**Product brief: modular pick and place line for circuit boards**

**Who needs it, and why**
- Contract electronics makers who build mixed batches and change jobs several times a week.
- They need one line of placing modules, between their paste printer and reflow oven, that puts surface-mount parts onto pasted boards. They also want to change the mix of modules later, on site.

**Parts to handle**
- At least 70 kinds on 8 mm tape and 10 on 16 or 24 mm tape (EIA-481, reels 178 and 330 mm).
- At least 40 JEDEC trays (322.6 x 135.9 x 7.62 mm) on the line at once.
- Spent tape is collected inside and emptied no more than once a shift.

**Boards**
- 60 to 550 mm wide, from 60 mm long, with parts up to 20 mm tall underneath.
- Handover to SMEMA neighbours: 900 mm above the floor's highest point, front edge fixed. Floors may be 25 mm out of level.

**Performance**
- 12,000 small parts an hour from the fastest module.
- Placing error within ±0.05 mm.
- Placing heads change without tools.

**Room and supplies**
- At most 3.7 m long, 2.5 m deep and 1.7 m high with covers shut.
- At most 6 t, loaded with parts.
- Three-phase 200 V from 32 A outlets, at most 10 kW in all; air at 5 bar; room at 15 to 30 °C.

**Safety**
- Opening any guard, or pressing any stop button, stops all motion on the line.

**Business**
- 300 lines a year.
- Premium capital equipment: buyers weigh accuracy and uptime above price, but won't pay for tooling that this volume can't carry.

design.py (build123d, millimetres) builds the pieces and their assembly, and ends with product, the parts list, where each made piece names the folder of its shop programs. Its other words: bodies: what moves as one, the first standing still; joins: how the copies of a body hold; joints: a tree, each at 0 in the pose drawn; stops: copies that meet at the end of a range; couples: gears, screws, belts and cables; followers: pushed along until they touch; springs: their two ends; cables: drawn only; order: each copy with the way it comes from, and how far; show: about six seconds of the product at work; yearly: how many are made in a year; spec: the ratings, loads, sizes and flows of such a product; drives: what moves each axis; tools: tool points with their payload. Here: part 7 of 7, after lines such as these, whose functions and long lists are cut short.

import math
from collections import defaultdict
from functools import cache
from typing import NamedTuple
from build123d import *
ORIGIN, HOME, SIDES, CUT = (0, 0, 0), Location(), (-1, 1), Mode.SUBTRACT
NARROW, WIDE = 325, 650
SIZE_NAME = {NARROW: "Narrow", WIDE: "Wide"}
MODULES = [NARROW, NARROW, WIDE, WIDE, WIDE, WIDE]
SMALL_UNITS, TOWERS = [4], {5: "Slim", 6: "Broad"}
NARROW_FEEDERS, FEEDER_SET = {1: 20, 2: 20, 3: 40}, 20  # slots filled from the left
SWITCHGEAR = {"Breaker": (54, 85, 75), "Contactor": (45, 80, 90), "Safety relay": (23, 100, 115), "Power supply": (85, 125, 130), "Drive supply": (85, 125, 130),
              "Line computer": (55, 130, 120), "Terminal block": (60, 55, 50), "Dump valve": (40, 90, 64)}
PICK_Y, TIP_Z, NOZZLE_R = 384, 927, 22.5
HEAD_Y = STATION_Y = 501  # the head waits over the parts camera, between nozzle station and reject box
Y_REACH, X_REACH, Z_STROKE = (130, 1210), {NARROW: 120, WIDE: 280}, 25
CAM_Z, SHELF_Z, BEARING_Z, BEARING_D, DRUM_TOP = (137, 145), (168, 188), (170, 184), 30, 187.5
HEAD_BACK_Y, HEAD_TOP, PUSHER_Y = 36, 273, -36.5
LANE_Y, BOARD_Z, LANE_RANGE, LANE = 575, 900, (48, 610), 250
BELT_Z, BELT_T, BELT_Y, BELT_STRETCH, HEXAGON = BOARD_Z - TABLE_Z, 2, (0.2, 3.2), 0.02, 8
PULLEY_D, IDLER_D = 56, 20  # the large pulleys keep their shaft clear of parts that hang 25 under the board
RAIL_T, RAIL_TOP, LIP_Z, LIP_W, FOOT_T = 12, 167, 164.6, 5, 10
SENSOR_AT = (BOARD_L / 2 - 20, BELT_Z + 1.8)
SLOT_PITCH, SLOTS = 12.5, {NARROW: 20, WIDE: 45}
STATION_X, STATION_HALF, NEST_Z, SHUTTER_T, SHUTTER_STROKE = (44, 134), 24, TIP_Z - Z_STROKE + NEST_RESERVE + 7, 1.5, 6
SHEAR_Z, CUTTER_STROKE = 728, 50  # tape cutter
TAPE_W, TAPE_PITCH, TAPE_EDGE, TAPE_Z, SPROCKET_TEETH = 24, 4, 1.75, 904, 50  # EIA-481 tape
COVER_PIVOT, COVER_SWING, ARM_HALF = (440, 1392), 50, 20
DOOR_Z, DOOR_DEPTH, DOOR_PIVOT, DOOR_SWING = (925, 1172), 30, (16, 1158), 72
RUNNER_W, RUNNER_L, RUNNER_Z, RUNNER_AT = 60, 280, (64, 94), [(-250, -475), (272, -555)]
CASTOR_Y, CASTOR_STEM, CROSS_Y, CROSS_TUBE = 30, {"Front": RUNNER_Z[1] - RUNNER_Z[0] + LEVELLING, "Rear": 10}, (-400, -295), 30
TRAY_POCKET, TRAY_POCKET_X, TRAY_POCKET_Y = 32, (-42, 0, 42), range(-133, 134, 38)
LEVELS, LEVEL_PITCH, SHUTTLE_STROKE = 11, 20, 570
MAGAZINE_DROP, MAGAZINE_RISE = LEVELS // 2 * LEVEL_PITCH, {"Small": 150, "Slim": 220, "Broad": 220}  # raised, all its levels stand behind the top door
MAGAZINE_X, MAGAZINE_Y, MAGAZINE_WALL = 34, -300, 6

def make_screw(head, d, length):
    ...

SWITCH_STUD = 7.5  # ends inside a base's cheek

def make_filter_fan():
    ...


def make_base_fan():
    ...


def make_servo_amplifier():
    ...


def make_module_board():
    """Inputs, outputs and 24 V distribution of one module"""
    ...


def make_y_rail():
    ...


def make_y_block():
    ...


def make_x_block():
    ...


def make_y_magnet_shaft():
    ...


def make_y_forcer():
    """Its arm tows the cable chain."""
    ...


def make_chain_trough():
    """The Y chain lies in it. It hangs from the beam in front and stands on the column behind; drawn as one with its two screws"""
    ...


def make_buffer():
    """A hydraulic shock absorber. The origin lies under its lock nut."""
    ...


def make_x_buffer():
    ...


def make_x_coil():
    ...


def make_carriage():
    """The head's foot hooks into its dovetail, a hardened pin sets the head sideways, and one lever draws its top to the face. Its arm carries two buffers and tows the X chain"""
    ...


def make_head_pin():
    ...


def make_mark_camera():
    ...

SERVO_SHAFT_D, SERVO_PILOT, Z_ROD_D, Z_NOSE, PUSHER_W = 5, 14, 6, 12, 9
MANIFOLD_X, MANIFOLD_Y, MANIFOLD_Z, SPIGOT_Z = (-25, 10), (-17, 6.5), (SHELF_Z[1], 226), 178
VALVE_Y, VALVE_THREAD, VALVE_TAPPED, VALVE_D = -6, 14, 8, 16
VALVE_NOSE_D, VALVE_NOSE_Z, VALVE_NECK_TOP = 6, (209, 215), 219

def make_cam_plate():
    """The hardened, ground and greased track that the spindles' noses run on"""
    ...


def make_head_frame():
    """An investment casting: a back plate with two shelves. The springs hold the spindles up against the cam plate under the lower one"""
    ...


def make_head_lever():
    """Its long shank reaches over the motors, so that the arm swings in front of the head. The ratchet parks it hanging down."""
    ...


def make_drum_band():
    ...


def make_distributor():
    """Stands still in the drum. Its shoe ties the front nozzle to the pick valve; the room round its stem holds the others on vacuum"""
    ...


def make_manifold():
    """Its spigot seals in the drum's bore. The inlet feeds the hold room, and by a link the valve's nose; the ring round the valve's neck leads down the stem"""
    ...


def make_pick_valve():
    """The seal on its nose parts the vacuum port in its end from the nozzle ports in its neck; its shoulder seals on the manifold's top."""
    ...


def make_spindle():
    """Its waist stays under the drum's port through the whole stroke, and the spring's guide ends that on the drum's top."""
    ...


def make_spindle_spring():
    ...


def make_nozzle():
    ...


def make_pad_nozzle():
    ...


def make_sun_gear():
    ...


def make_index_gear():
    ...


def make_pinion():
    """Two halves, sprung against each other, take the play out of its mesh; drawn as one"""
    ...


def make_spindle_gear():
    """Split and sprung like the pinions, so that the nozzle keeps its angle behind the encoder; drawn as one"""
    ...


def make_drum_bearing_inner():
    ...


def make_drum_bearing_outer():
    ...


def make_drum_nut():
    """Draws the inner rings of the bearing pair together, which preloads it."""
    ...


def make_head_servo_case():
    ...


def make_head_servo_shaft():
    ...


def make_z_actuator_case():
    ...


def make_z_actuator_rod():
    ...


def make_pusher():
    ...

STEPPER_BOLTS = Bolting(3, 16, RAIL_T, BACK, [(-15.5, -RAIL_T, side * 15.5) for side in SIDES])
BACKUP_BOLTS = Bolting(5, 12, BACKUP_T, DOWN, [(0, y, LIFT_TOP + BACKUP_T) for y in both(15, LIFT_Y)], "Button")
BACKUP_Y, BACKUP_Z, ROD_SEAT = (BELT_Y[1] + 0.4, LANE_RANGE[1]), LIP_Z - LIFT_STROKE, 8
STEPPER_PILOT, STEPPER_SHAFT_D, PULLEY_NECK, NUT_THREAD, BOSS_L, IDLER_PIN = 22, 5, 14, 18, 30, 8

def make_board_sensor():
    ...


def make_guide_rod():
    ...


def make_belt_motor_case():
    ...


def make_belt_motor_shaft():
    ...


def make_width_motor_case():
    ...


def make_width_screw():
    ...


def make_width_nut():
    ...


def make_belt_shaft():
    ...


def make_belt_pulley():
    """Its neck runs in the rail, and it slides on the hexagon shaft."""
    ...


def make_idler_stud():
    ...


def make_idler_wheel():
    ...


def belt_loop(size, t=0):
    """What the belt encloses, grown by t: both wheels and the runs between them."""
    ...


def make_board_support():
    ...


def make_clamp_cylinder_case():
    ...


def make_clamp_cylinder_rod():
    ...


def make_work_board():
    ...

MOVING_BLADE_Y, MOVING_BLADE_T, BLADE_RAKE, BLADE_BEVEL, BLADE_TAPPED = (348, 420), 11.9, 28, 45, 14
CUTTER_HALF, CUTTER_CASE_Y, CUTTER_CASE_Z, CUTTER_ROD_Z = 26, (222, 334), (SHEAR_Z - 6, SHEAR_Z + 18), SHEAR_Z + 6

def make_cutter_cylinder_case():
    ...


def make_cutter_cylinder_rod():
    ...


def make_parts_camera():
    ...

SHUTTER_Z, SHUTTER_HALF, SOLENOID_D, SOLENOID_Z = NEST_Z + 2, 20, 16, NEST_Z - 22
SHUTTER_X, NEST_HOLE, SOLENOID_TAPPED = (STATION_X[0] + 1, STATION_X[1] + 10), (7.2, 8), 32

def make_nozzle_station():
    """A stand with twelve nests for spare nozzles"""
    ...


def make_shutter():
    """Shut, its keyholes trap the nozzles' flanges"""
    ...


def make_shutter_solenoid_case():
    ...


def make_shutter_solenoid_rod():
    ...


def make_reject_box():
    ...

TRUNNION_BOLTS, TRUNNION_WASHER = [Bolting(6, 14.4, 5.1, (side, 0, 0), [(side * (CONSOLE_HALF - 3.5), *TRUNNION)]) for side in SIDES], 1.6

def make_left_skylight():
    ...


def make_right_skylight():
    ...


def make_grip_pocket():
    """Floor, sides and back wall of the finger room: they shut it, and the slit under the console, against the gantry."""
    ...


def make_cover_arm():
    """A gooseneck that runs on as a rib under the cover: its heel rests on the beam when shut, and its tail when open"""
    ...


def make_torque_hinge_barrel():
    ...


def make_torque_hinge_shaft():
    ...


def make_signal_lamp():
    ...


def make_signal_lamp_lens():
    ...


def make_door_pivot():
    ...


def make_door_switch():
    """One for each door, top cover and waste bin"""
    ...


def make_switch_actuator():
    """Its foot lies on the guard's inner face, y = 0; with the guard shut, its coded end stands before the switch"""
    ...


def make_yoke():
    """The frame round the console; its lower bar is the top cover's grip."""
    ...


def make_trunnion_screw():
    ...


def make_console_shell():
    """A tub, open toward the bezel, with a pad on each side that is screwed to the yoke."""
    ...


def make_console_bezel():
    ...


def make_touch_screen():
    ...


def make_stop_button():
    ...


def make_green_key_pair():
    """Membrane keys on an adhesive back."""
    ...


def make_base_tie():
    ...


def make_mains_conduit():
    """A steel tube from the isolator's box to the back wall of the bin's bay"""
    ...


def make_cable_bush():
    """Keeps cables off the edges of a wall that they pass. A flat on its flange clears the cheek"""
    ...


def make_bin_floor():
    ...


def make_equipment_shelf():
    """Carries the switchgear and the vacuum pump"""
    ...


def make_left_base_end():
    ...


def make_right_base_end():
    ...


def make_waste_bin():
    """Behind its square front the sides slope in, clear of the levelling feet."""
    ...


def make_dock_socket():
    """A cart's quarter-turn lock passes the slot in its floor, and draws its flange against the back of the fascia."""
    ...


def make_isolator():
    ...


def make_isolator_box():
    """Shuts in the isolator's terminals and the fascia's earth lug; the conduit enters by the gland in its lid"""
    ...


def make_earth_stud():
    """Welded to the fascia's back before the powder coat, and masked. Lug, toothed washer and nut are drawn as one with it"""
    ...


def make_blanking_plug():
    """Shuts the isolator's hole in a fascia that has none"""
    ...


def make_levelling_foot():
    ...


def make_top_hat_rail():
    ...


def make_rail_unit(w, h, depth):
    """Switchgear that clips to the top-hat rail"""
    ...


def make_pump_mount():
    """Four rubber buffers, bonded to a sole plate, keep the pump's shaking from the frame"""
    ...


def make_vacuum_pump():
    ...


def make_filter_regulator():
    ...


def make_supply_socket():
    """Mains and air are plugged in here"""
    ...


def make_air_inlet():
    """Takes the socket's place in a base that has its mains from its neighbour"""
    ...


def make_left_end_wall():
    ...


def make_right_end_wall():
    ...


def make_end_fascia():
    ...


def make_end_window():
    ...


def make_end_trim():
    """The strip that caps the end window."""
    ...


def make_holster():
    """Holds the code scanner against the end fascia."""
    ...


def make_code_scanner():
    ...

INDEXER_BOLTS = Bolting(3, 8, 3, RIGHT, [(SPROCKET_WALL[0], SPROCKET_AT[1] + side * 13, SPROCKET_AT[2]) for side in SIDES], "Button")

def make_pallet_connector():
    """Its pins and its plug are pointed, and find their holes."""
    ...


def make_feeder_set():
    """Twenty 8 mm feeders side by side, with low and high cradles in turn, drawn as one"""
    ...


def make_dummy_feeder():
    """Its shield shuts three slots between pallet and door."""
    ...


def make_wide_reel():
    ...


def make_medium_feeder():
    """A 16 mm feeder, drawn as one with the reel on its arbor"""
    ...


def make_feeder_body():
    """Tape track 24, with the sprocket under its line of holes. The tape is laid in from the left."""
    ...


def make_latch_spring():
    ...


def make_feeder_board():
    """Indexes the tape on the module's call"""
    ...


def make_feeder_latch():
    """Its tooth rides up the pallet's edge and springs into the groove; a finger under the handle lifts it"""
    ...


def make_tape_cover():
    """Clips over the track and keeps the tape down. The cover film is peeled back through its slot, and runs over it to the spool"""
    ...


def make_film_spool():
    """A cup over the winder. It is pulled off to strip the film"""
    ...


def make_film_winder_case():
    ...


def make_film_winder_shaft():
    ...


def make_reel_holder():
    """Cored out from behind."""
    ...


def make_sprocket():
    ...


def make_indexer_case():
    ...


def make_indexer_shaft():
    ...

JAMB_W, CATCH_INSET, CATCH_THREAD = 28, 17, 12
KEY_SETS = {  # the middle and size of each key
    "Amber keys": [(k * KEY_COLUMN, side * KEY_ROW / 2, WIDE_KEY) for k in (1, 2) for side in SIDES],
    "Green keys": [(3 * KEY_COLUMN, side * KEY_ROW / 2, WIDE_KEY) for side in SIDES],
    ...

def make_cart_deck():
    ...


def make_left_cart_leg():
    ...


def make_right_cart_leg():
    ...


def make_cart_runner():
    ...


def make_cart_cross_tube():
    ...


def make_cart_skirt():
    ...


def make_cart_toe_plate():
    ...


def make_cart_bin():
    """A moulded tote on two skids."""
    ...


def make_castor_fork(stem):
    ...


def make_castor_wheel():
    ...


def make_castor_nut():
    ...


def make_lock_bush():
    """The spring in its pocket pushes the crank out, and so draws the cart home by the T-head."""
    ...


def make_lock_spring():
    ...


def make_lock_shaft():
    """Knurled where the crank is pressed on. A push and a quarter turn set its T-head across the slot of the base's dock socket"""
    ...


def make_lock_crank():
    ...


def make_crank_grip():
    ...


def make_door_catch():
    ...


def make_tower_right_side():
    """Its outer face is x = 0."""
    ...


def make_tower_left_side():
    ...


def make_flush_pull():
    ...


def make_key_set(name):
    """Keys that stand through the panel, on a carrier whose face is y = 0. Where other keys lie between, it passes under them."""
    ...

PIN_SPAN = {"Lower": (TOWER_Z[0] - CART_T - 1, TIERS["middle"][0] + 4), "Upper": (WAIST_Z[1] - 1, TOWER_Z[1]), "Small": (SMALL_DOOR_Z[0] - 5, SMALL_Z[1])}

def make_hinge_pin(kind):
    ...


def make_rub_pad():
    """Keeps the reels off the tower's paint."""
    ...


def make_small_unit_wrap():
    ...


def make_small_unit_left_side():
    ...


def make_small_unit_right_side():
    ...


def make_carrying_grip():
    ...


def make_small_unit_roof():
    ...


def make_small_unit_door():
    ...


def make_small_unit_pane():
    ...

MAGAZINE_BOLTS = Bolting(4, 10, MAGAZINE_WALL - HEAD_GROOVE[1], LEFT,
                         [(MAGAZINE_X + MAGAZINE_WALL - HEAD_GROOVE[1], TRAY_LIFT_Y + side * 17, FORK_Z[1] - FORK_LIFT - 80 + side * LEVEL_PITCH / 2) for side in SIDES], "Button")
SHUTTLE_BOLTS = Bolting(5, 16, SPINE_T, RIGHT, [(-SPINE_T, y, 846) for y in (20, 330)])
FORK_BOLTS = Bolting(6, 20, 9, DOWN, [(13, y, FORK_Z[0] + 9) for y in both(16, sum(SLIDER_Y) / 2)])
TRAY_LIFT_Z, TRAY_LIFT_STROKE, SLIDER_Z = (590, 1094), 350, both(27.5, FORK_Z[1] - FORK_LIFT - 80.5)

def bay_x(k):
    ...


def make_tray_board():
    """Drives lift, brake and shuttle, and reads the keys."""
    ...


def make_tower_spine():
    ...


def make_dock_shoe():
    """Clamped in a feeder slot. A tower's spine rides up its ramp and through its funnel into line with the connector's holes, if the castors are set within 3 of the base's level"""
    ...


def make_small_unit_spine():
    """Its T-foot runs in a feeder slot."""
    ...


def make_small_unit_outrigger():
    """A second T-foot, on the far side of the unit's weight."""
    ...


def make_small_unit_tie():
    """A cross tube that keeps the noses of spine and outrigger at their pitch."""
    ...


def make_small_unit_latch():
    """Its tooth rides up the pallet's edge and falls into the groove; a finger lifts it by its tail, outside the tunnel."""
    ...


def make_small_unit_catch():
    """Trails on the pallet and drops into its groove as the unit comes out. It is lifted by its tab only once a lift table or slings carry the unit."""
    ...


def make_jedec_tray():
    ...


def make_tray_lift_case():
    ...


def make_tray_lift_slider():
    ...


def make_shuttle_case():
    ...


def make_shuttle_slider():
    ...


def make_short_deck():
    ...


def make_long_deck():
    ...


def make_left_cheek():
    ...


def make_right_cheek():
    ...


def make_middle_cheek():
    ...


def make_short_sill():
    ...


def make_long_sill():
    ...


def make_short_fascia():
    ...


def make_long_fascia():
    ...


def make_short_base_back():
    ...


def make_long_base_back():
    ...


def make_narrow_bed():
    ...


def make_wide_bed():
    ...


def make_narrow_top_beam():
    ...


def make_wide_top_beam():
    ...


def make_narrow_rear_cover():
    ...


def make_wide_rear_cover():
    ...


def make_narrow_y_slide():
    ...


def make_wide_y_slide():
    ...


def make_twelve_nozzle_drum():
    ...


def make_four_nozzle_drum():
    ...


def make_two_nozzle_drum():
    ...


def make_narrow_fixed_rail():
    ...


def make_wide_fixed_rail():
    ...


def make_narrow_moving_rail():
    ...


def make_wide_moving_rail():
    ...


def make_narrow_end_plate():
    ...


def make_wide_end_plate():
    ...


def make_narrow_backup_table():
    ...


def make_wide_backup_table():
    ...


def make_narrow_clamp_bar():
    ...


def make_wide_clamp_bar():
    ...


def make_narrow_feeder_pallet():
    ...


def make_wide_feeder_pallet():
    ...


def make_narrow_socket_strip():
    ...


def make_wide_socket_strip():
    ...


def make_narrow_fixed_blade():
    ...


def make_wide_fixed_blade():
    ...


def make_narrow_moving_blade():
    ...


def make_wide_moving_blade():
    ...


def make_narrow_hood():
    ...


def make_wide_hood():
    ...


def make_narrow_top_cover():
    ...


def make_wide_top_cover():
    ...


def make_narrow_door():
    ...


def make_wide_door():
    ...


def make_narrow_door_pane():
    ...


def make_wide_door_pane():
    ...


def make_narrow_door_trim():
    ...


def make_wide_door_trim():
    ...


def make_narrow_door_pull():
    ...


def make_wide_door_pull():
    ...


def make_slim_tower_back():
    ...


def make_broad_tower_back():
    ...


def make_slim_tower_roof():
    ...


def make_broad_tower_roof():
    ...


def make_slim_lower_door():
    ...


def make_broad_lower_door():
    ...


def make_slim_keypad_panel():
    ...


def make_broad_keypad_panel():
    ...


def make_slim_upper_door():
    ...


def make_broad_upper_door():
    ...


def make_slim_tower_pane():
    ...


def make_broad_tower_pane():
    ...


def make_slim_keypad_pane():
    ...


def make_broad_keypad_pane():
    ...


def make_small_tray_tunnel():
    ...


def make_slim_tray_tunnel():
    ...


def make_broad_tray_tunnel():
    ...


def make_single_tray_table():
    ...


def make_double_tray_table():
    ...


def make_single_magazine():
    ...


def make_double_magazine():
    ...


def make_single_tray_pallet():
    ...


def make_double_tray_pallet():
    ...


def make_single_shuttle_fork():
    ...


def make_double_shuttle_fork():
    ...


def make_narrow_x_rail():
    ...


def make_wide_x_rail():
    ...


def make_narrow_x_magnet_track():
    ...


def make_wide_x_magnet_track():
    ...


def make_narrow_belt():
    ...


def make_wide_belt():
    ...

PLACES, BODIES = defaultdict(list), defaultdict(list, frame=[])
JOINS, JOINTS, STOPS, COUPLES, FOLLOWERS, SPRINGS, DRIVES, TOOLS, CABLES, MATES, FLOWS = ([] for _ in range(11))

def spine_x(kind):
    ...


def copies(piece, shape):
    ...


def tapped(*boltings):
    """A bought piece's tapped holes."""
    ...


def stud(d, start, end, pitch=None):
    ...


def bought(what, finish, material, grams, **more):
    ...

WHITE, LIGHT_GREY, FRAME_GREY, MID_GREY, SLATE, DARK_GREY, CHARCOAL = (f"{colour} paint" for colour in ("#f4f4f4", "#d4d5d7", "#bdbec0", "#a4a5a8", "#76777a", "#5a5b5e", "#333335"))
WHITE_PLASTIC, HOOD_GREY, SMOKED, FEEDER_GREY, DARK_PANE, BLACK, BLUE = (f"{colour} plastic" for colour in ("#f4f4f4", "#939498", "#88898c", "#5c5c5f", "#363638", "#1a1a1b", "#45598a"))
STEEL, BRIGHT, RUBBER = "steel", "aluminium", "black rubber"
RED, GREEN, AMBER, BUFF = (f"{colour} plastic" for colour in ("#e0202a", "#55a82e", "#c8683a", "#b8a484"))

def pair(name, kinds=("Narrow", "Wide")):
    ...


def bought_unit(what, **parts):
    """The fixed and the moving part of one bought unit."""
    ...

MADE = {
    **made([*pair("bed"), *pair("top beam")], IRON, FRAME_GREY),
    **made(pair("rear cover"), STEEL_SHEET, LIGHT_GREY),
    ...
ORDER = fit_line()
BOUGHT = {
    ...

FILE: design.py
    **bought_unit("servo motor 25 square, 24 V 30 W with encoder", Head_servo_case=(BLACK, "aluminium", 150), Head_servo_shaft=(STEEL, "steel", 9)),
    **bought_unit("linear servo actuator 24 V 20 N, stroke 30, splined rod", Z_actuator_case=(BLACK, "aluminium", 150, stud(Z_NOSE, (0, PUSHER_Y, SHELF_Z[1]), (0, PUSHER_Y, SHELF_Z[1] - 14), 1)),
                  Z_actuator_rod=(STEEL, "steel", 24, stud(Z_ROD_D, (0, PUSHER_Y, CAM_Z[1]), (0, PUSHER_Y, CAM_Z[0])))),
    "Nozzle": bought("vacuum nozzle 5 with spring clip, tip 1.8", "blackened steel", "steel", 3),
    "Pad nozzle": bought("vacuum nozzle 5 with spring clip, tip 7", "blackened steel", "steel", 4.5),
    **bought_unit(f"flanged track roller {IDLER_D} x 5 on stud M6", Idler_stud=(STEEL, "steel", 4, stud(6, ORIGIN, (0, 0, -10))), Idler_wheel=(STEEL, "steel", 13)),
    **{name: bought(f"endless elastic antistatic flat belt 3 x 2 x {belt_loop(size).outer_wire().length / (1 + BELT_STRETCH):.0f}", "#2e7d4f rubber", "rubber PU", size // 100) for name, size in zip(pair("belt"), SIZE_NAME)},
    **bought_unit("stepper motor NEMA 17, 24 V 1.5 A, with lead screw Tr10x2 and nut", Width_motor_case=(BLACK, "steel", 350, tapped(STEPPER_BOLTS)), Width_screw=(STEEL, "stainless steel", 360),
                  Width_nut=("bronze", "bronze", 45, stud(NUT_THREAD, (0, BOSS_L, 0), (0, 10, 0), 1.5))),
    **bought_unit("stepper motor NEMA 17, 24 V 1.5 A, 0.65 N m", Belt_motor_case=(BLACK, "steel", 490, tapped(STEPPER_BOLTS)), Belt_motor_shaft=(STEEL, "steel", 9)),
    "Guide rod": bought("hardened and ground shaft 16 h6 x 662", STEEL, "steel", 1040),
    **bought_unit("guided air cylinder 25, stroke 40, with 24 V valve and reed switch", Clamp_cylinder_case=(BRIGHT, "aluminium", 750), Clamp_cylinder_rod=(STEEL, "steel", 330, tapped(BACKUP_BOLTS))),
    **bought_unit("flat air cylinder 32, stroke 50, with 24 V valve and reed switch", Cutter_cylinder_case=(BRIGHT, "aluminium", 340),
                  Cutter_cylinder_rod=(STEEL, "steel", 45, stud(8, (0, MOVING_BLADE_Y[0] - 4, CUTTER_ROD_Z), (0, MOVING_BLADE_Y[0] + 10, CUTTER_ROD_Z)))),
    **bought_unit("push solenoid M16 x 1, 24 V 4 W, stroke 6, spring return",
                  Shutter_solenoid_case=(STEEL, "steel", 36, stud(SOLENOID_D, (STATION_X[1], STATION_Y, SOLENOID_Z), (STATION_X[1] - 28, STATION_Y, SOLENOID_Z), 1)),
                  Shutter_solenoid_rod=(STEEL, "steel", 1.8, stud(3, (SHUTTER_X[1] - SHUTTER_T, STATION_Y, SOLENOID_Z), (SHUTTER_X[1] + 2, STATION_Y, SOLENOID_Z)))),
    "Pick valve": bought("3/3 cartridge solenoid valve for vacuum and throttled blow-off, M14 x 1, 24 V 2 W, with nose and shoulder seals", BLACK, "stainless steel", 35,
                         threads=stud(VALVE_THREAD, (0, VALVE_Y, MANIFOLD_Z[1]), (0, VALVE_Y, VALVE_NECK_TOP), 1)),
    "Board sensor": bought("diffuse light sensor M4, 24 V, with lock nut", STEEL, "stainless steel", 4, threads=stud(4, (SENSOR_AT[0], -RAIL_T, SENSOR_AT[1]), (SENSOR_AT[0], -0.5, SENSOR_AT[1]))),
    "Board support": bought("magnet board support 120 x 20", BLACK, "steel", 190),
    "Filter fan": bought("clip-in filter fan 24 V 5 W, cut-out 92", HOOD_GREY, "ABS", 200),
    "Door switch": bought("coded two-channel safety switch 24 V", "#e2c21c plastic", "PBT-GF30", 15, threads=stud(6, ORIGIN, (0, 0, -SWITCH_STUD))),
    "Switch actuator": bought("coded actuator for a safety switch, on its angle foot", "#e2c21c plastic", "PBT-GF30", 12),
    "Door pivot": bought("shoulder screw 6 x 2.7, M5", STEEL, "steel", 3, threads=stud(5, ORIGIN, (0, 0, -9))),
    "Trunnion screw": bought("cap screw M6 x 16 with captive spring washer 18", "zinc steel", "steel", 9, threads=stud(6, ORIGIN, (0, 0, -TRUNNION_BOLTS[0].length))),
    "Touch screen": bought("touch panel 8.4 inch, 24 V 8 W", DARK_PANE, "glass", 480),
    "Stop button": bought("emergency stop button 22, two channels, 24 V, with its panel clamp", RED, "PA6", 45),
    "Green key pair": bought("two green membrane keys 24 V", GREEN, "PET", 3),
    **{name: bought(f"panel key switch set 24 V, {len(keys)}-way, self-adhesive", finish, "PC", 4 * len(keys))
       for (name, keys), finish in zip(KEY_SETS.items(), (AMBER, GREEN, WHITE_PLASTIC, WHITE_PLASTIC, AMBER, GREEN))},
    **bought_unit("one-way torque hinge insert 36 N m, both ends knurled", Torque_hinge_barrel=(STEEL, "steel", 76), Torque_hinge_shaft=(STEEL, "steel", 89)),
    **bought_unit("three-colour LED signal lamp 24 V 3 W", Signal_lamp=(HOOD_GREY, "PC", 190), Signal_lamp_lens=(GREEN, "PC", 25)),
    "Feeder set": bought("twenty electric tape feeders 8 mm, 24 V, each with clamp lever and a 178 reel, in low and high cradles", FEEDER_GREY, "aluminium", FEEDER_SET // 2 * (1430 + 1380)),
    "Dummy feeder": bought("dummy feeder, three slots wide, with clamp lever", FEEDER_GREY, "ABS", 750),
    "Medium feeder": bought("electric tape feeder 16 mm, 24 V, with clamp lever and a 330 reel on its arm", FEEDER_GREY, "aluminium", 3100),
    "Black medium feeder": bought("electric tape feeder 16 mm, 24 V, with clamp lever and a black 330 reel on its arm", BLACK, "aluminium", 3100),
    **{name: bought(f"connector strip 24 V 10 A, {SLOTS[size]} eight-pole sockets at {SLOT_PITCH}, with four press-in pegs", BLACK, "PBT-GF30", 5 * SLOTS[size])
       for name, size in zip(pair("socket strip"), SIZE_NAME)},
    "Pallet connector": bought("eight-pole blind-mate connector 24 V 10 A with two press-in guide pins", BLACK, "PBT-GF30", 8),
    "Door catch": bought("magnetic door catch M12 x 1, 20 N, with two safety contacts 24 V and lock nut", STEEL, "stainless steel", 26, threads=stud(CATCH_THREAD, ORIGIN, (0, 0, -14), 1)),
    "Black wide reel": bought("EIA-481 reel 330 with 24 mm tape, black", BLACK, "PS", 950, prop=True),
    "Grey wide reel": bought("EIA-481 reel 330 with 24 mm tape, grey", SMOKED, "PS", 950, prop=True),
    **bought_unit("flat gear motor 36, 24 V 3 W, 0.3 N m, with encoder", Indexer_case=(STEEL, "steel", 85, tapped(INDEXER_BOLTS)), Indexer_shaft=(STEEL, "steel", 5)),
    **bought_unit("flat gear motor 28, 24 V 2 W, with slip clutch 0.05 N m and knurled spigot", Film_winder_case=(STEEL, "steel", 55), Film_winder_shaft=(STEEL, "steel", 3)),
    **bought_unit(f"ball screw actuator 24 V 100 W, stroke {TRAY_LIFT_STROKE}, with stepper, encoder and brake", Tray_lift_case=(BRIGHT, "aluminium", 1900), Tray_lift_slider=(STEEL, "steel", 280, tapped(MAGAZINE_BOLTS))),
    **bought_unit(f"belt actuator 24 V 40 W, stroke {SHUTTLE_STROKE}, with encoder", Shuttle_case=(BRIGHT, "aluminium", 1500, tapped(SHUTTLE_BOLTS)), Shuttle_slider=(BRIGHT, "aluminium", 90, tapped(FORK_BOLTS))),
    "JEDEC tray": bought("JEDEC tray 322.6 x 135.9 x 7.62", BLACK, "PPS-GF40", 150, prop=True),
    "Carrying grip": bought("recessed carrying grip 92 x 70", SMOKED, "ABS", 30),
    "Flush pull": bought("flush pull 26 x 64", BLACK, "ABS", 12),
    **{f"{kind} hinge pin": bought(f"ground pin 6 x {top - low}", STEEL, "steel", round(0.22 * (top - low))) for kind, (low, top) in PIN_SPAN.items()},
    **bought_unit(f"swivel castor 50 with brake, levelling stem M12 x {CASTOR_STEM['Front']}", Front_castor_fork=(CHARCOAL, "steel", 210, stud(12, (0, 0, RUNNER_Z[0]), (0, 0, RUNNER_Z[0] + CASTOR_STEM["Front"]))),
                  Front_castor_wheel=(WHITE_PLASTIC, "PA6", 60)),
    **bought_unit("swivel castor 50 with brake, stem M12 x 10", Rear_castor_fork=(CHARCOAL, "steel", 185, stud(12, (0, 0, RUNNER_Z[0]), (0, 0, RUNNER_Z[0] + CASTOR_STEM["Rear"]))),
                  Rear_castor_wheel=(WHITE_PLASTIC, "PA6", 60)),
    "Castor nut": {"bought": "ISO4032 M12", "finish": "zinc steel"},
    "Crank grip": bought("crank grip 20 x 42, stud M6", "chrome", "steel", 70, threads=stud(6, ORIGIN, (0, 0, -10))),
    "Code scanner": bought("cordless code scanner", "#d4d5d7 plastic", "ABS", 260, prop=True),
}

if __name__ == "__main__":
    assembly = Compound(children=[
        *copies("Narrow bed", make_narrow_bed()),  # Narrow bed
        *copies("Wide bed", make_wide_bed()),  # Wide bed

        *copies("Narrow top beam", make_narrow_top_beam()),  # Narrow top beam
        *copies("Wide top beam", make_wide_top_beam()),  # Wide top beam
        *copies("Narrow rear cover", make_narrow_rear_cover()),  # Narrow rear cover
        *copies("Wide rear cover", make_wide_rear_cover()),  # Wide rear cover
        *copies("Module board", make_module_board()),  # Module board
        *copies("Feeder board", make_feeder_board()),  # Feeder board
        *copies("Tray board", make_tray_board()),  # Tray board
        *copies("Narrow Y slide", make_narrow_y_slide()),  # Narrow Y slide
        *copies("Wide Y slide", make_wide_y_slide()),  # Wide Y slide
        *copies("Narrow feeder pallet", make_narrow_feeder_pallet()),  # Narrow feeder pallet
        *copies("Wide feeder pallet", make_wide_feeder_pallet()),  # Wide feeder pallet
        *copies("Head frame", make_head_frame()),  # Head frame
        *copies("Carriage", make_carriage()),  # Carriage
        *copies("Drum band", make_drum_band()),  # Drum band
        *copies("Cover arm", make_cover_arm()),  # Cover arm
        *copies("Nozzle station", make_nozzle_station()),  # Nozzle station
        *copies("Narrow fixed rail", make_narrow_fixed_rail()),  # Narrow fixed rail
        *copies("Wide fixed rail", make_wide_fixed_rail()),  # Wide fixed rail
        *copies("Narrow moving rail", make_narrow_moving_rail()),  # Narrow moving rail
        *copies("Wide moving rail", make_wide_moving_rail()),  # Wide moving rail
        *copies("Narrow end plate", make_narrow_end_plate()),  # Narrow end plate
        *copies("Wide end plate", make_wide_end_plate()),  # Wide end plate
        *copies("Narrow backup table", make_narrow_backup_table()),  # Narrow backup table
        *copies("Wide backup table", make_wide_backup_table()),  # Wide backup table
        *copies("Narrow fixed blade", make_narrow_fixed_blade()),  # Narrow fixed blade
        *copies("Wide fixed blade", make_wide_fixed_blade()),  # Wide fixed blade
        *copies("Narrow moving blade", make_narrow_moving_blade()),  # Narrow moving blade
        *copies("Wide moving blade", make_wide_moving_blade()),  # Wide moving blade
        *copies("Shutter", make_shutter()),  # Shutter
        *copies("Narrow clamp bar", make_narrow_clamp_bar()),  # Narrow clamp bar
        *copies("Wide clamp bar", make_wide_clamp_bar()),  # Wide clamp bar
        *copies("Distributor", make_distributor()),  # Distributor
        *copies("Manifold", make_manifold()),  # Manifold
        *copies("Twelve nozzle drum", make_twelve_nozzle_drum()),  # Twelve nozzle drum
        *copies("Four nozzle drum", make_four_nozzle_drum()),  # Four nozzle drum
        *copies("Two nozzle drum", make_two_nozzle_drum()),  # Two nozzle drum
        *copies("Spindle", make_spindle()),  # Spindle
        *copies("Spindle spring", make_spindle_spring()),  # Spindle spring
        *copies("Sun gear", make_sun_gear()),  # Sun gear
        *copies("Index gear", make_index_gear()),  # Index gear
        *copies("Pinion", make_pinion()),  # Pinion
        *copies("Spindle gear", make_spindle_gear()),  # Spindle gear
        *copies("Cam plate", make_cam_plate()),  # Cam plate
        *copies("Head pin", make_head_pin()),  # Head pin
        *copies("Pusher", make_pusher()),  # Pusher
        *copies("Belt shaft", make_belt_shaft()),  # Belt shaft
        *copies("Belt pulley", make_belt_pulley()),  # Belt pulley
        *copies("Film spool", make_film_spool()),  # Film spool
        *copies("Dock shoe", make_dock_shoe()),  # Dock shoe
        *copies("Narrow hood", make_narrow_hood()),  # Narrow hood
        *copies("Wide hood", make_wide_hood()),  # Wide hood
        *copies("Narrow top cover", make_narrow_top_cover()),  # Narrow top cover
        *copies("Wide top cover", make_wide_top_cover()),  # Wide top cover
        *copies("Grip pocket", make_grip_pocket()),  # Grip pocket
        *copies("Left skylight", make_left_skylight()),  # Left skylight
        *copies("Right skylight", make_right_skylight()),  # Right skylight
        *copies("Narrow door", make_narrow_door()),  # Narrow door
        *copies("Wide door", make_wide_door()),  # Wide door
        *copies("Narrow door pane", make_narrow_door_pane()),  # Narrow door pane
        *copies("Wide door pane", make_wide_door_pane()),  # Wide door pane
        *copies("Narrow door trim", make_narrow_door_trim()),  # Narrow door trim
        *copies("Wide door trim", make_wide_door_trim()),  # Wide door trim
        *copies("Narrow door pull", make_narrow_door_pull()),  # Narrow door pull
        *copies("Wide door pull", make_wide_door_pull()),  # Wide door pull
        *copies("Yoke", make_yoke()),  # Yoke
        *copies("Console shell", make_console_shell()),  # Console shell
        *copies("Console bezel", make_console_bezel()),  # Console bezel
        *copies("Short deck", make_short_deck()),  # Short deck
        *copies("Long deck", make_long_deck()),  # Long deck
        *copies("Short sill", make_short_sill()),  # Short sill
        *copies("Long sill", make_long_sill()),  # Long sill
        *copies("Left cheek", make_left_cheek()),  # Left cheek
        *copies("Right cheek", make_right_cheek()),  # Right cheek
        *copies("Middle cheek", make_middle_cheek()),  # Middle cheek
        *copies("Bin floor", make_bin_floor()),  # Bin floor
        *copies("Equipment shelf", make_equipment_shelf()),  # Equipment shelf
        *copies("Mains conduit", make_mains_conduit()),  # Mains conduit
        *copies("Short fascia", make_short_fascia()),  # Short fascia
        *copies("Long fascia", make_long_fascia()),  # Long fascia
        *copies("Short base back", make_short_base_back()),  # Short base back
        *copies("Long base back", make_long_base_back()),  # Long base back
        *copies("Left base end", make_left_base_end()),  # Left base end
        *copies("Right base end", make_right_base_end()),  # Right base end
        *copies("Waste bin", make_waste_bin()),  # Waste bin
        *copies("Dock socket", make_dock_socket()),  # Dock socket
        *copies("Left end wall", make_left_end_wall()),  # Left end wall
        *copies("Right end wall", make_right_end_wall()),  # Right end wall
        *copies("End fascia", make_end_fascia()),  # End fascia
        *copies("End window", make_end_window()),  # End window
        *copies("End trim", make_end_trim()),  # End trim
        *copies("Holster", make_holster()),  # Holster
        *copies("Feeder body", make_feeder_body()),  # Feeder body
        *copies("Reel holder", make_reel_holder()),  # Reel holder
        *copies("Feeder latch", make_feeder_latch()),  # Feeder latch
        *copies("Small unit latch", make_small_unit_latch()),  # Small unit latch
        *copies("Small unit catch", make_small_unit_catch()),  # Small unit catch
        *copies("Latch spring", make_latch_spring()),  # Latch spring
        *copies("Lock spring", make_lock_spring()),  # Lock spring
        *copies("Tape cover", make_tape_cover()),  # Tape cover
        *copies("Sprocket", make_sprocket()),  # Sprocket
        *copies("Cart deck", make_cart_deck()),  # Cart deck
        *copies("Cart skirt", make_cart_skirt()),  # Cart skirt
        *copies("Left cart leg", make_left_cart_leg()),  # Left cart leg
        *copies("Right cart leg", make_right_cart_leg()),  # Right cart leg
        *copies("Cart toe plate", make_cart_toe_plate()),  # Cart toe plate
        *copies("Cart runner", make_cart_runner()),  # Cart runner
        *copies("Cart cross tube", make_cart_cross_tube()),  # Cart cross tube
        *copies("Lock bush", make_lock_bush()),  # Lock bush
        *copies("Cart bin", make_cart_bin()),  # Cart bin
        *copies("Lock shaft", make_lock_shaft()),  # Lock shaft
        *copies("Lock crank", make_lock_crank()),  # Lock crank
        *copies("Tower left side", make_tower_left_side()),  # Tower left side
        *copies("Tower right side", make_tower_right_side()),  # Tower right side
        *copies("Slim tower back", make_slim_tower_back()),  # Slim tower back
        *copies("Broad tower back", make_broad_tower_back()),  # Broad tower back
        *copies("Small unit left side", make_small_unit_left_side()),  # Small unit left side
        *copies("Small unit right side", make_small_unit_right_side()),  # Small unit right side
        *copies("Small tray tunnel", make_small_tray_tunnel()),  # Small tray tunnel
        *copies("Slim tray tunnel", make_slim_tray_tunnel()),  # Slim tray tunnel
        *copies("Broad tray tunnel", make_broad_tray_tunnel()),  # Broad tray tunnel
        *copies("Slim tower roof", make_slim_tower_roof()),  # Slim tower roof
        *copies("Broad tower roof", make_broad_tower_roof()),  # Broad tower roof
        *copies("Small unit roof", make_small_unit_roof()),  # Small unit roof
        *copies("Slim lower door", make_slim_lower_door()),  # Slim lower door
        *copies("Broad lower door", make_broad_lower_door()),  # Broad lower door
        *copies("Slim keypad panel", make_slim_keypad_panel()),  # Slim keypad panel
        *copies("Broad keypad panel", make_broad_keypad_panel()),  # Broad keypad panel
        *copies("Small unit wrap", make_small_unit_wrap()),  # Small unit wrap
        *copies("Small unit door", make_small_unit_door()),  # Small unit door
        *copies("Slim upper door", make_slim_upper_door()),  # Slim upper door
        *copies("Broad upper door", make_broad_upper_door()),  # Broad upper door
        *copies("Slim tower pane", make_slim_tower_pane()),  # Slim tower pane
        *copies("Broad tower pane", make_broad_tower_pane()),  # Broad tower pane
        *copies("Slim keypad pane", make_slim_keypad_pane()),  # Slim keypad pane
        *copies("Broad keypad pane", make_broad_keypad_pane()),  # Broad keypad pane
        *copies("Small unit pane", make_small_unit_pane()),  # Small unit pane
        *copies("Rub pad", make_rub_pad()),  # Rub pad
        *copies("Tower spine", make_tower_spine()),  # Tower spine
        *copies("Small unit spine", make_small_unit_spine()),  # Small unit spine
        *copies("Small unit outrigger", make_small_unit_outrigger()),  # Small unit outrigger
        *copies("Small unit tie", make_small_unit_tie()),  # Small unit tie
        *copies("Single tray table", make_single_tray_table()),  # Single tray table
        *copies("Double tray table", make_double_tray_table()),  # Double tray table
        *copies("Single magazine", make_single_magazine()),  # Single magazine
        *copies("Double magazine", make_double_magazine()),  # Double magazine
        *copies("Single tray pallet", make_single_tray_pallet()),  # Single tray pallet
        *copies("Double tray pallet", make_double_tray_pallet()),  # Double tray pallet
        *copies("Single shuttle fork", make_single_shuttle_fork()),  # Single shuttle fork
        *copies("Double shuttle fork", make_double_shuttle_fork()),  # Double shuttle fork
        *copies("Button screw M5x12", make_screw("Button", 5, 12)),  # Button screw M5x12
        *copies("Button screw M5x10", make_screw("Button", 5, 10)),  # Button screw M5x10
        *copies("Cap screw M6x16", make_screw("Cap", 6, 16)),  # Cap screw M6x16
        *copies("Cap screw M4x12", make_screw("Cap", 4, 12)),  # Cap screw M4x12
        *copies("Cap screw M8x30", make_screw("Cap", 8, 30)),  # Cap screw M8x30
        *copies("Cap screw M3x16", make_screw("Cap", 3, 16)),  # Cap screw M3x16
        *copies("Cap screw M6x20", make_screw("Cap", 6, 20)),  # Cap screw M6x20
        *copies("Cap screw M6x25", make_screw("Cap", 6, 25)),  # Cap screw M6x25
        *copies("Cap screw M3x10", make_screw("Cap", 3, 10)),  # Cap screw M3x10
        *copies("Cap screw M4x20", make_screw("Cap", 4, 20)),  # Cap screw M4x20
        *copies("Cap screw M12x30", make_screw("Cap", 12, 30)),  # Cap screw M12x30
        *copies("Cap screw M5x16", make_screw("Cap", 5, 16)),  # Cap screw M5x16
        *copies("Button screw M4x8", make_screw("Button", 4, 8)),  # Button screw M4x8
        *copies("Button screw M4x10", make_screw("Button", 4, 10)),  # Button screw M4x10
        *copies("Button screw M3x8", make_screw("Button", 3, 8)),  # Button screw M3x8
        *copies("Top hat rail", make_top_hat_rail()),  # Top hat rail
        *copies("Breaker", make_rail_unit(*SWITCHGEAR["Breaker"])),  # Breaker
        *copies("Contactor", make_rail_unit(*SWITCHGEAR["Contactor"])),  # Contactor
        *copies("Safety relay", make_rail_unit(*SWITCHGEAR["Safety relay"])),  # Safety relay
        *copies("Power supply", make_rail_unit(*SWITCHGEAR["Power supply"])),  # Power supply
        *copies("Drive supply", make_rail_unit(*SWITCHGEAR["Drive supply"])),  # Drive supply
        *copies("Dump valve", make_rail_unit(*SWITCHGEAR["Dump valve"])),  # Dump valve
        *copies("Line computer", make_rail_unit(*SWITCHGEAR["Line computer"])),  # Line computer
        *copies("Terminal block", make_rail_unit(*SWITCHGEAR["Terminal block"])),  # Terminal block
        *copies("Filter regulator", make_filter_regulator()),  # Filter regulator
        *copies("Vacuum pump", make_vacuum_pump()),  # Vacuum pump
        *copies("Pump mount", make_pump_mount()),  # Pump mount
        *copies("Base fan", make_base_fan()),  # Base fan
        *copies("Air inlet", make_air_inlet()),  # Air inlet
        *copies("Isolator box", make_isolator_box()),  # Isolator box
        *copies("Earth stud", make_earth_stud()),  # Earth stud
        *copies("Blanking plug", make_blanking_plug()),  # Blanking plug
        *copies("Cable bush", make_cable_bush()),  # Cable bush
        *copies("Supply socket", make_supply_socket()),  # Supply socket
        *copies("Isolator", make_isolator()),  # Isolator
        *copies("Levelling foot", make_levelling_foot()),  # Levelling foot
        *copies("Base tie", make_base_tie()),  # Base tie
        *copies("Servo amplifier", make_servo_amplifier()),  # Servo amplifier
        *copies("Parts camera", make_parts_camera()),  # Parts camera
        *copies("Mark camera", make_mark_camera()),  # Mark camera
        *copies("Reject box", make_reject_box()),  # Reject box
        *copies("Work board", make_work_board()),  # Work board
        *copies("Y rail", make_y_rail()),  # Y rail
        *copies("Y block", make_y_block()),  # Y block
        *copies("Y magnet shaft", make_y_magnet_shaft()),  # Y magnet shaft
        *copies("Y forcer", make_y_forcer()),  # Y forcer
        *copies("Buffer", make_buffer()),  # Buffer
        *copies("X buffer", make_x_buffer()),  # X buffer
        *copies("Chain trough", make_chain_trough()),  # Chain trough
        *copies("Narrow X rail", make_narrow_x_rail()),  # Narrow X rail
        *copies("Wide X rail", make_wide_x_rail()),  # Wide X rail
        *copies("X block", make_x_block()),  # X block
        *copies("Narrow X magnet track", make_narrow_x_magnet_track()),  # Narrow X magnet track
        *copies("Wide X magnet track", make_wide_x_magnet_track()),  # Wide X magnet track
        *copies("X coil", make_x_coil()),  # X coil
        *copies("Head lever", make_head_lever()),  # Head lever
        *copies("Drum bearing outer", make_drum_bearing_outer()),  # Drum bearing outer
        *copies("Drum bearing inner", make_drum_bearing_inner()),  # Drum bearing inner
        *copies("Drum nut", make_drum_nut()),  # Drum nut
        *copies("Head servo case", make_head_servo_case()),  # Head servo case
        *copies("Head servo shaft", make_head_servo_shaft()),  # Head servo shaft
        *copies("Z actuator case", make_z_actuator_case()),  # Z actuator case
        *copies("Z actuator rod", make_z_actuator_rod()),  # Z actuator rod
        *copies("Nozzle", make_nozzle()),  # Nozzle
        *copies("Pad nozzle", make_pad_nozzle()),  # Pad nozzle
        *copies("Idler stud", make_idler_stud()),  # Idler stud
        *copies("Idler wheel", make_idler_wheel()),  # Idler wheel
        *copies("Narrow belt", make_narrow_belt()),  # Narrow belt
        *copies("Wide belt", make_wide_belt()),  # Wide belt
        *copies("Width motor case", make_width_motor_case()),  # Width motor case
        *copies("Width screw", make_width_screw()),  # Width screw
        *copies("Width nut", make_width_nut()),  # Width nut
        *copies("Belt motor case", make_belt_motor_case()),  # Belt motor case
        *copies("Belt motor shaft", make_belt_motor_shaft()),  # Belt motor shaft
        *copies("Guide rod", make_guide_rod()),  # Guide rod
        *copies("Clamp cylinder case", make_clamp_cylinder_case()),  # Clamp cylinder case
        *copies("Clamp cylinder rod", make_clamp_cylinder_rod()),  # Clamp cylinder rod
        *copies("Cutter cylinder case", make_cutter_cylinder_case()),  # Cutter cylinder case
        *copies("Cutter cylinder rod", make_cutter_cylinder_rod()),  # Cutter cylinder rod
        *copies("Shutter solenoid case", make_shutter_solenoid_case()),  # Shutter solenoid case
        *copies("Shutter solenoid rod", make_shutter_solenoid_rod()),  # Shutter solenoid rod
        *copies("Pick valve", make_pick_valve()),  # Pick valve
        *copies("Board sensor", make_board_sensor()),  # Board sensor
        *copies("Board support", make_board_support()),  # Board support
        *copies("Filter fan", make_filter_fan()),  # Filter fan
        *copies("Door switch", make_door_switch()),  # Door switch
        *copies("Switch actuator", make_switch_actuator()),  # Switch actuator
        *copies("Door pivot", make_door_pivot()),  # Door pivot
        *copies("Trunnion screw", make_trunnion_screw()),  # Trunnion screw
        *copies("Touch screen", make_touch_screen()),  # Touch screen
        *copies("Stop button", make_stop_button()),  # Stop button
        *copies("Green key pair", make_green_key_pair()),  # Green key pair
        *copies("Amber keys", make_key_set("Amber keys")),  # Amber keys
        *copies("Green keys", make_key_set("Green keys")),  # Green keys
        *copies("Slim white keys", make_key_set("Slim white keys")),  # Slim white keys
        *copies("Broad white keys", make_key_set("Broad white keys")),  # Broad white keys
        *copies("Amber key pair", make_key_set("Amber key pair")),  # Amber key pair
        *copies("Green key", make_key_set("Green key")),  # Green key
        *copies("Torque hinge barrel", make_torque_hinge_barrel()),  # Torque hinge barrel
        *copies("Torque hinge shaft", make_torque_hinge_shaft()),  # Torque hinge shaft
        *copies("Signal lamp", make_signal_lamp()),  # Signal lamp
        *copies("Signal lamp lens", make_signal_lamp_lens()),  # Signal lamp lens
        *copies("Feeder set", make_feeder_set()),  # Feeder set
        *copies("Dummy feeder", make_dummy_feeder()),  # Dummy feeder
        *copies("Medium feeder", make_medium_feeder()),  # Medium feeder
        *copies("Black medium feeder", make_medium_feeder()),  # Black medium feeder
        *copies("Narrow socket strip", make_narrow_socket_strip()),  # Narrow socket strip
        *copies("Wide socket strip", make_wide_socket_strip()),  # Wide socket strip
        *copies("Pallet connector", make_pallet_connector()),  # Pallet connector
        *copies("Door catch", make_door_catch()),  # Door catch
        *copies("Black wide reel", make_wide_reel()),  # Black wide reel
        *copies("Grey wide reel", make_wide_reel()),  # Grey wide reel
        *copies("Indexer case", make_indexer_case()),  # Indexer case
        *copies("Indexer shaft", make_indexer_shaft()),  # Indexer shaft
        *copies("Film winder case", make_film_winder_case()),  # Film winder case
        *copies("Film winder shaft", make_film_winder_shaft()),  # Film winder shaft
        *copies("Tray lift case", make_tray_lift_case()),  # Tray lift case
        *copies("Tray lift slider", make_tray_lift_slider()),  # Tray lift slider
        *copies("Shuttle case", make_shuttle_case()),  # Shuttle case
        *copies("Shuttle slider", make_shuttle_slider()),  # Shuttle slider
        *copies("JEDEC tray", make_jedec_tray()),  # JEDEC tray
        *copies("Carrying grip", make_carrying_grip()),  # Carrying grip
        *copies("Flush pull", make_flush_pull()),  # Flush pull
        *copies("Lower hinge pin", make_hinge_pin("Lower")),  # Lower hinge pin
        *copies("Upper hinge pin", make_hinge_pin("Upper")),  # Upper hinge pin
        *copies("Small hinge pin", make_hinge_pin("Small")),  # Small hinge pin
        *copies("Front castor fork", make_castor_fork(CASTOR_STEM["Front"])),  # Front castor fork
        *copies("Front castor wheel", make_castor_wheel()),  # Front castor wheel
        *copies("Rear castor fork", make_castor_fork(CASTOR_STEM["Rear"])),  # Rear castor fork
        *copies("Rear castor wheel", make_castor_wheel()),  # Rear castor wheel
        *copies("Crank grip", make_crank_grip()),  # Crank grip
        *copies("Castor nut", make_castor_nut()),  # Castor nut
        *copies("Code scanner", make_code_scanner()),  # Code scanner
    ])


def every(joint, value):
    """One move for the like joints of all modules."""
    return {j["name"]: value for j in JOINTS if j["name"].rpartition(" ")[0] == joint}


def picking():
    """Each front nozzle over a feeder's pick point, or over the last row of a tray."""
    move = {**every("x", -100), **every("y", PICK_Y + NOZZLE_R - HEAD_Y)}
    for n, kind in {**dict.fromkeys(SMALL_UNITS, "Small"), **TOWERS}.items():
        move |= {f"x {n}": spine_x(kind) + bay_x(0), f"y {n}": MAGAZINE_Y + SHUTTLE_STROKE + TRAY_POCKET_Y[-1] + NOZZLE_R - HEAD_Y}
    return move


def guards(opened):
    """The top covers, the front doors that no tray unit stands before, and the tray units' doors: 1 is open, 0 shut."""
    doors = {f"door {n}": opened * (DOOR_SWING - 2) for n in NARROW_FEEDERS}
    return {**every("cover", opened * COVER_SWING), **doors, **every("upper tray door", opened * 90), **every("tray door", opened * 90)}


product = {
    "name": "Modular SMT pick and place line",
    "yearly": 300,
    "pieces": {name: piece for name, piece in {**MADE, **BOUGHT}.items() if PLACES[name]},
    "bodies": dict(BODIES),
    "joins": JOINS,
    "joints": JOINTS,
    "stops": STOPS,
    "couples": COUPLES,
    "followers": FOLLOWERS,
    "springs": SPRINGS,
    "drives": DRIVES,
    "tools": TOOLS,
    # Supplies: three-phase 200 V 32 A to the rear sockets of the first two bases, by the conduit to each one's isolator, and back to its 20 A breaker (cables 12, cores of 4 mm2; behind it cables 9, 2.5 mm2).
    # The third base is fed from the load side of the second's isolator (cable 12), so the two isolators cut off the whole line. Air: 5 bar at each base's G1/4 port.
    # Ahead of the contactor: the power supply, 24 V 20 A for computer, safety relay, base fan (cable 3), logic and sensors; the vacuum pump with its own overload switch (cable 8), so that a stop drops no part.
    # Behind the contactor: 200 V for the amplifiers, and the drive supply, 24 V 20 A for all else that moves. With control supply, network and stop loop they go to each module's servo amplifier (cable 12).
    # Servo amplifier: Y, X, index, rotate and Z motors with their encoders, and the pick valve (cables 4, by the two drag chains); module board (cable 8).
    # Module board, control supply, fuse 2 A: board sensor, parts camera, fan, lamp, the switches of cover and door (cables 4); console with stop button (cable 6).
    # Feeder pallet, 24 V 110 W and bus: from its socket strip by their plugs to the boards of feeders and tray units. Feeder board: indexer with its encoder, and film winder (cables 3).
    # Tray board: shuttle, lift with encoder and brake, and keys (cables 4); stop button and door catches (cables 4 and 3).
    # Network: both cameras of each module to the base's computer (cables 4 and 5), and each computer to the next, through the cheeks (cable 6).
    # Earth: from the socket, or the second base, to the terminal block (cable 5), whose earth terminal bites on the bare rail that is welded to the frame; a core of cables 8 and 12 earths the pump, and each module
    # by its amplifier's bare seat on the bed; rear covers and base backs by the bare seats of their screws; each fascia that has an isolator by a lead to its own stud, in the isolator's box (cable 4).
    # Doors, top covers, feeders and tray units carry 24 V only.
    # Stop loop, two channels: through each module's stop button, cover switch and door switch, and by the socket of its slot through a tray unit's stop button and door catches, so that undocking opens it too;
    # where a module has no tray unit, a jumper on its socket strip closes it. In each base it also passes the waste bins' switches (cables 3).
    # The three safety relays are linked (cable 6), and any open loop stops the whole line: the amplifiers brake, and 0.3 s later every contactor and dump valve drops.
    # Air: regulator and dump valve to each clamp cylinder and on to the cutter's (hoses 6), and to each pick valve for the blow-off (hose 4).
    # Vacuum: pump to each column (hose 10) and on to the head's manifold (four hoses 4); from there round the distributor to the nozzles that hold parts, and by the pick valve through it to the front one.
    "cables": CABLES,
    "order": ORDER,
    "show": [
        {"move": {**guards(1), **picking()}, "seconds": 1},
        {"move": {**every("z", TIP_Z - TAPE_Z - 2), **every("clamp", BELT_Z - BACKUP_Z)}, "seconds": 0.3},
        {"move": {**every("z", 0), **every("tape", 4 * 360 / SPROCKET_TEETH), **every("film", 54)}, "seconds": 0.3},
        {"move": {**every("y", NOZZLE_R), **every("x", 0), **every("index", 360), **every("rotate", 22.5)}, "seconds": 0.5, "steady": True},
        {"move": {**every("y", LANE_Y + LANE - 10 - HEAD_Y), **every("x", 90), **every("cutter", CUTTER_STROKE), **every("shuttle", SHUTTLE_STROKE)}, "seconds": 0.9},
        {"move": every("z", Z_STROKE), "seconds": 0.3},
        {"move": every("z", 0), "seconds": 0.3},
        {"move": {**every("y", 0), **every("x", 0), **every("clamp", 0), **every("cutter", 0), **every("shuttle", 0)}, "seconds": 0.9},
        {"move": {**every("belts", 1440), **every("board", NARROW), **every("tray lift", MAGAZINE_RISE["Small"])}, "seconds": 0.9},
        {"move": {"width 1": 200, "shutter 1": SHUTTER_STROKE, **guards(0)}, "seconds": 1},
    ],
    "spec": {
        "size": [sum(MODULES) + 60, 2220, 1503],
        "grams": 4750000,  # an estimate, with feeders, reels and carts
        "volts": 200, "watts": 9000, "bar": 5, "mbar": 200, "range_c": [15, 30],
        "mates": MATES, "flows": FLOWS[:1],
    },
}
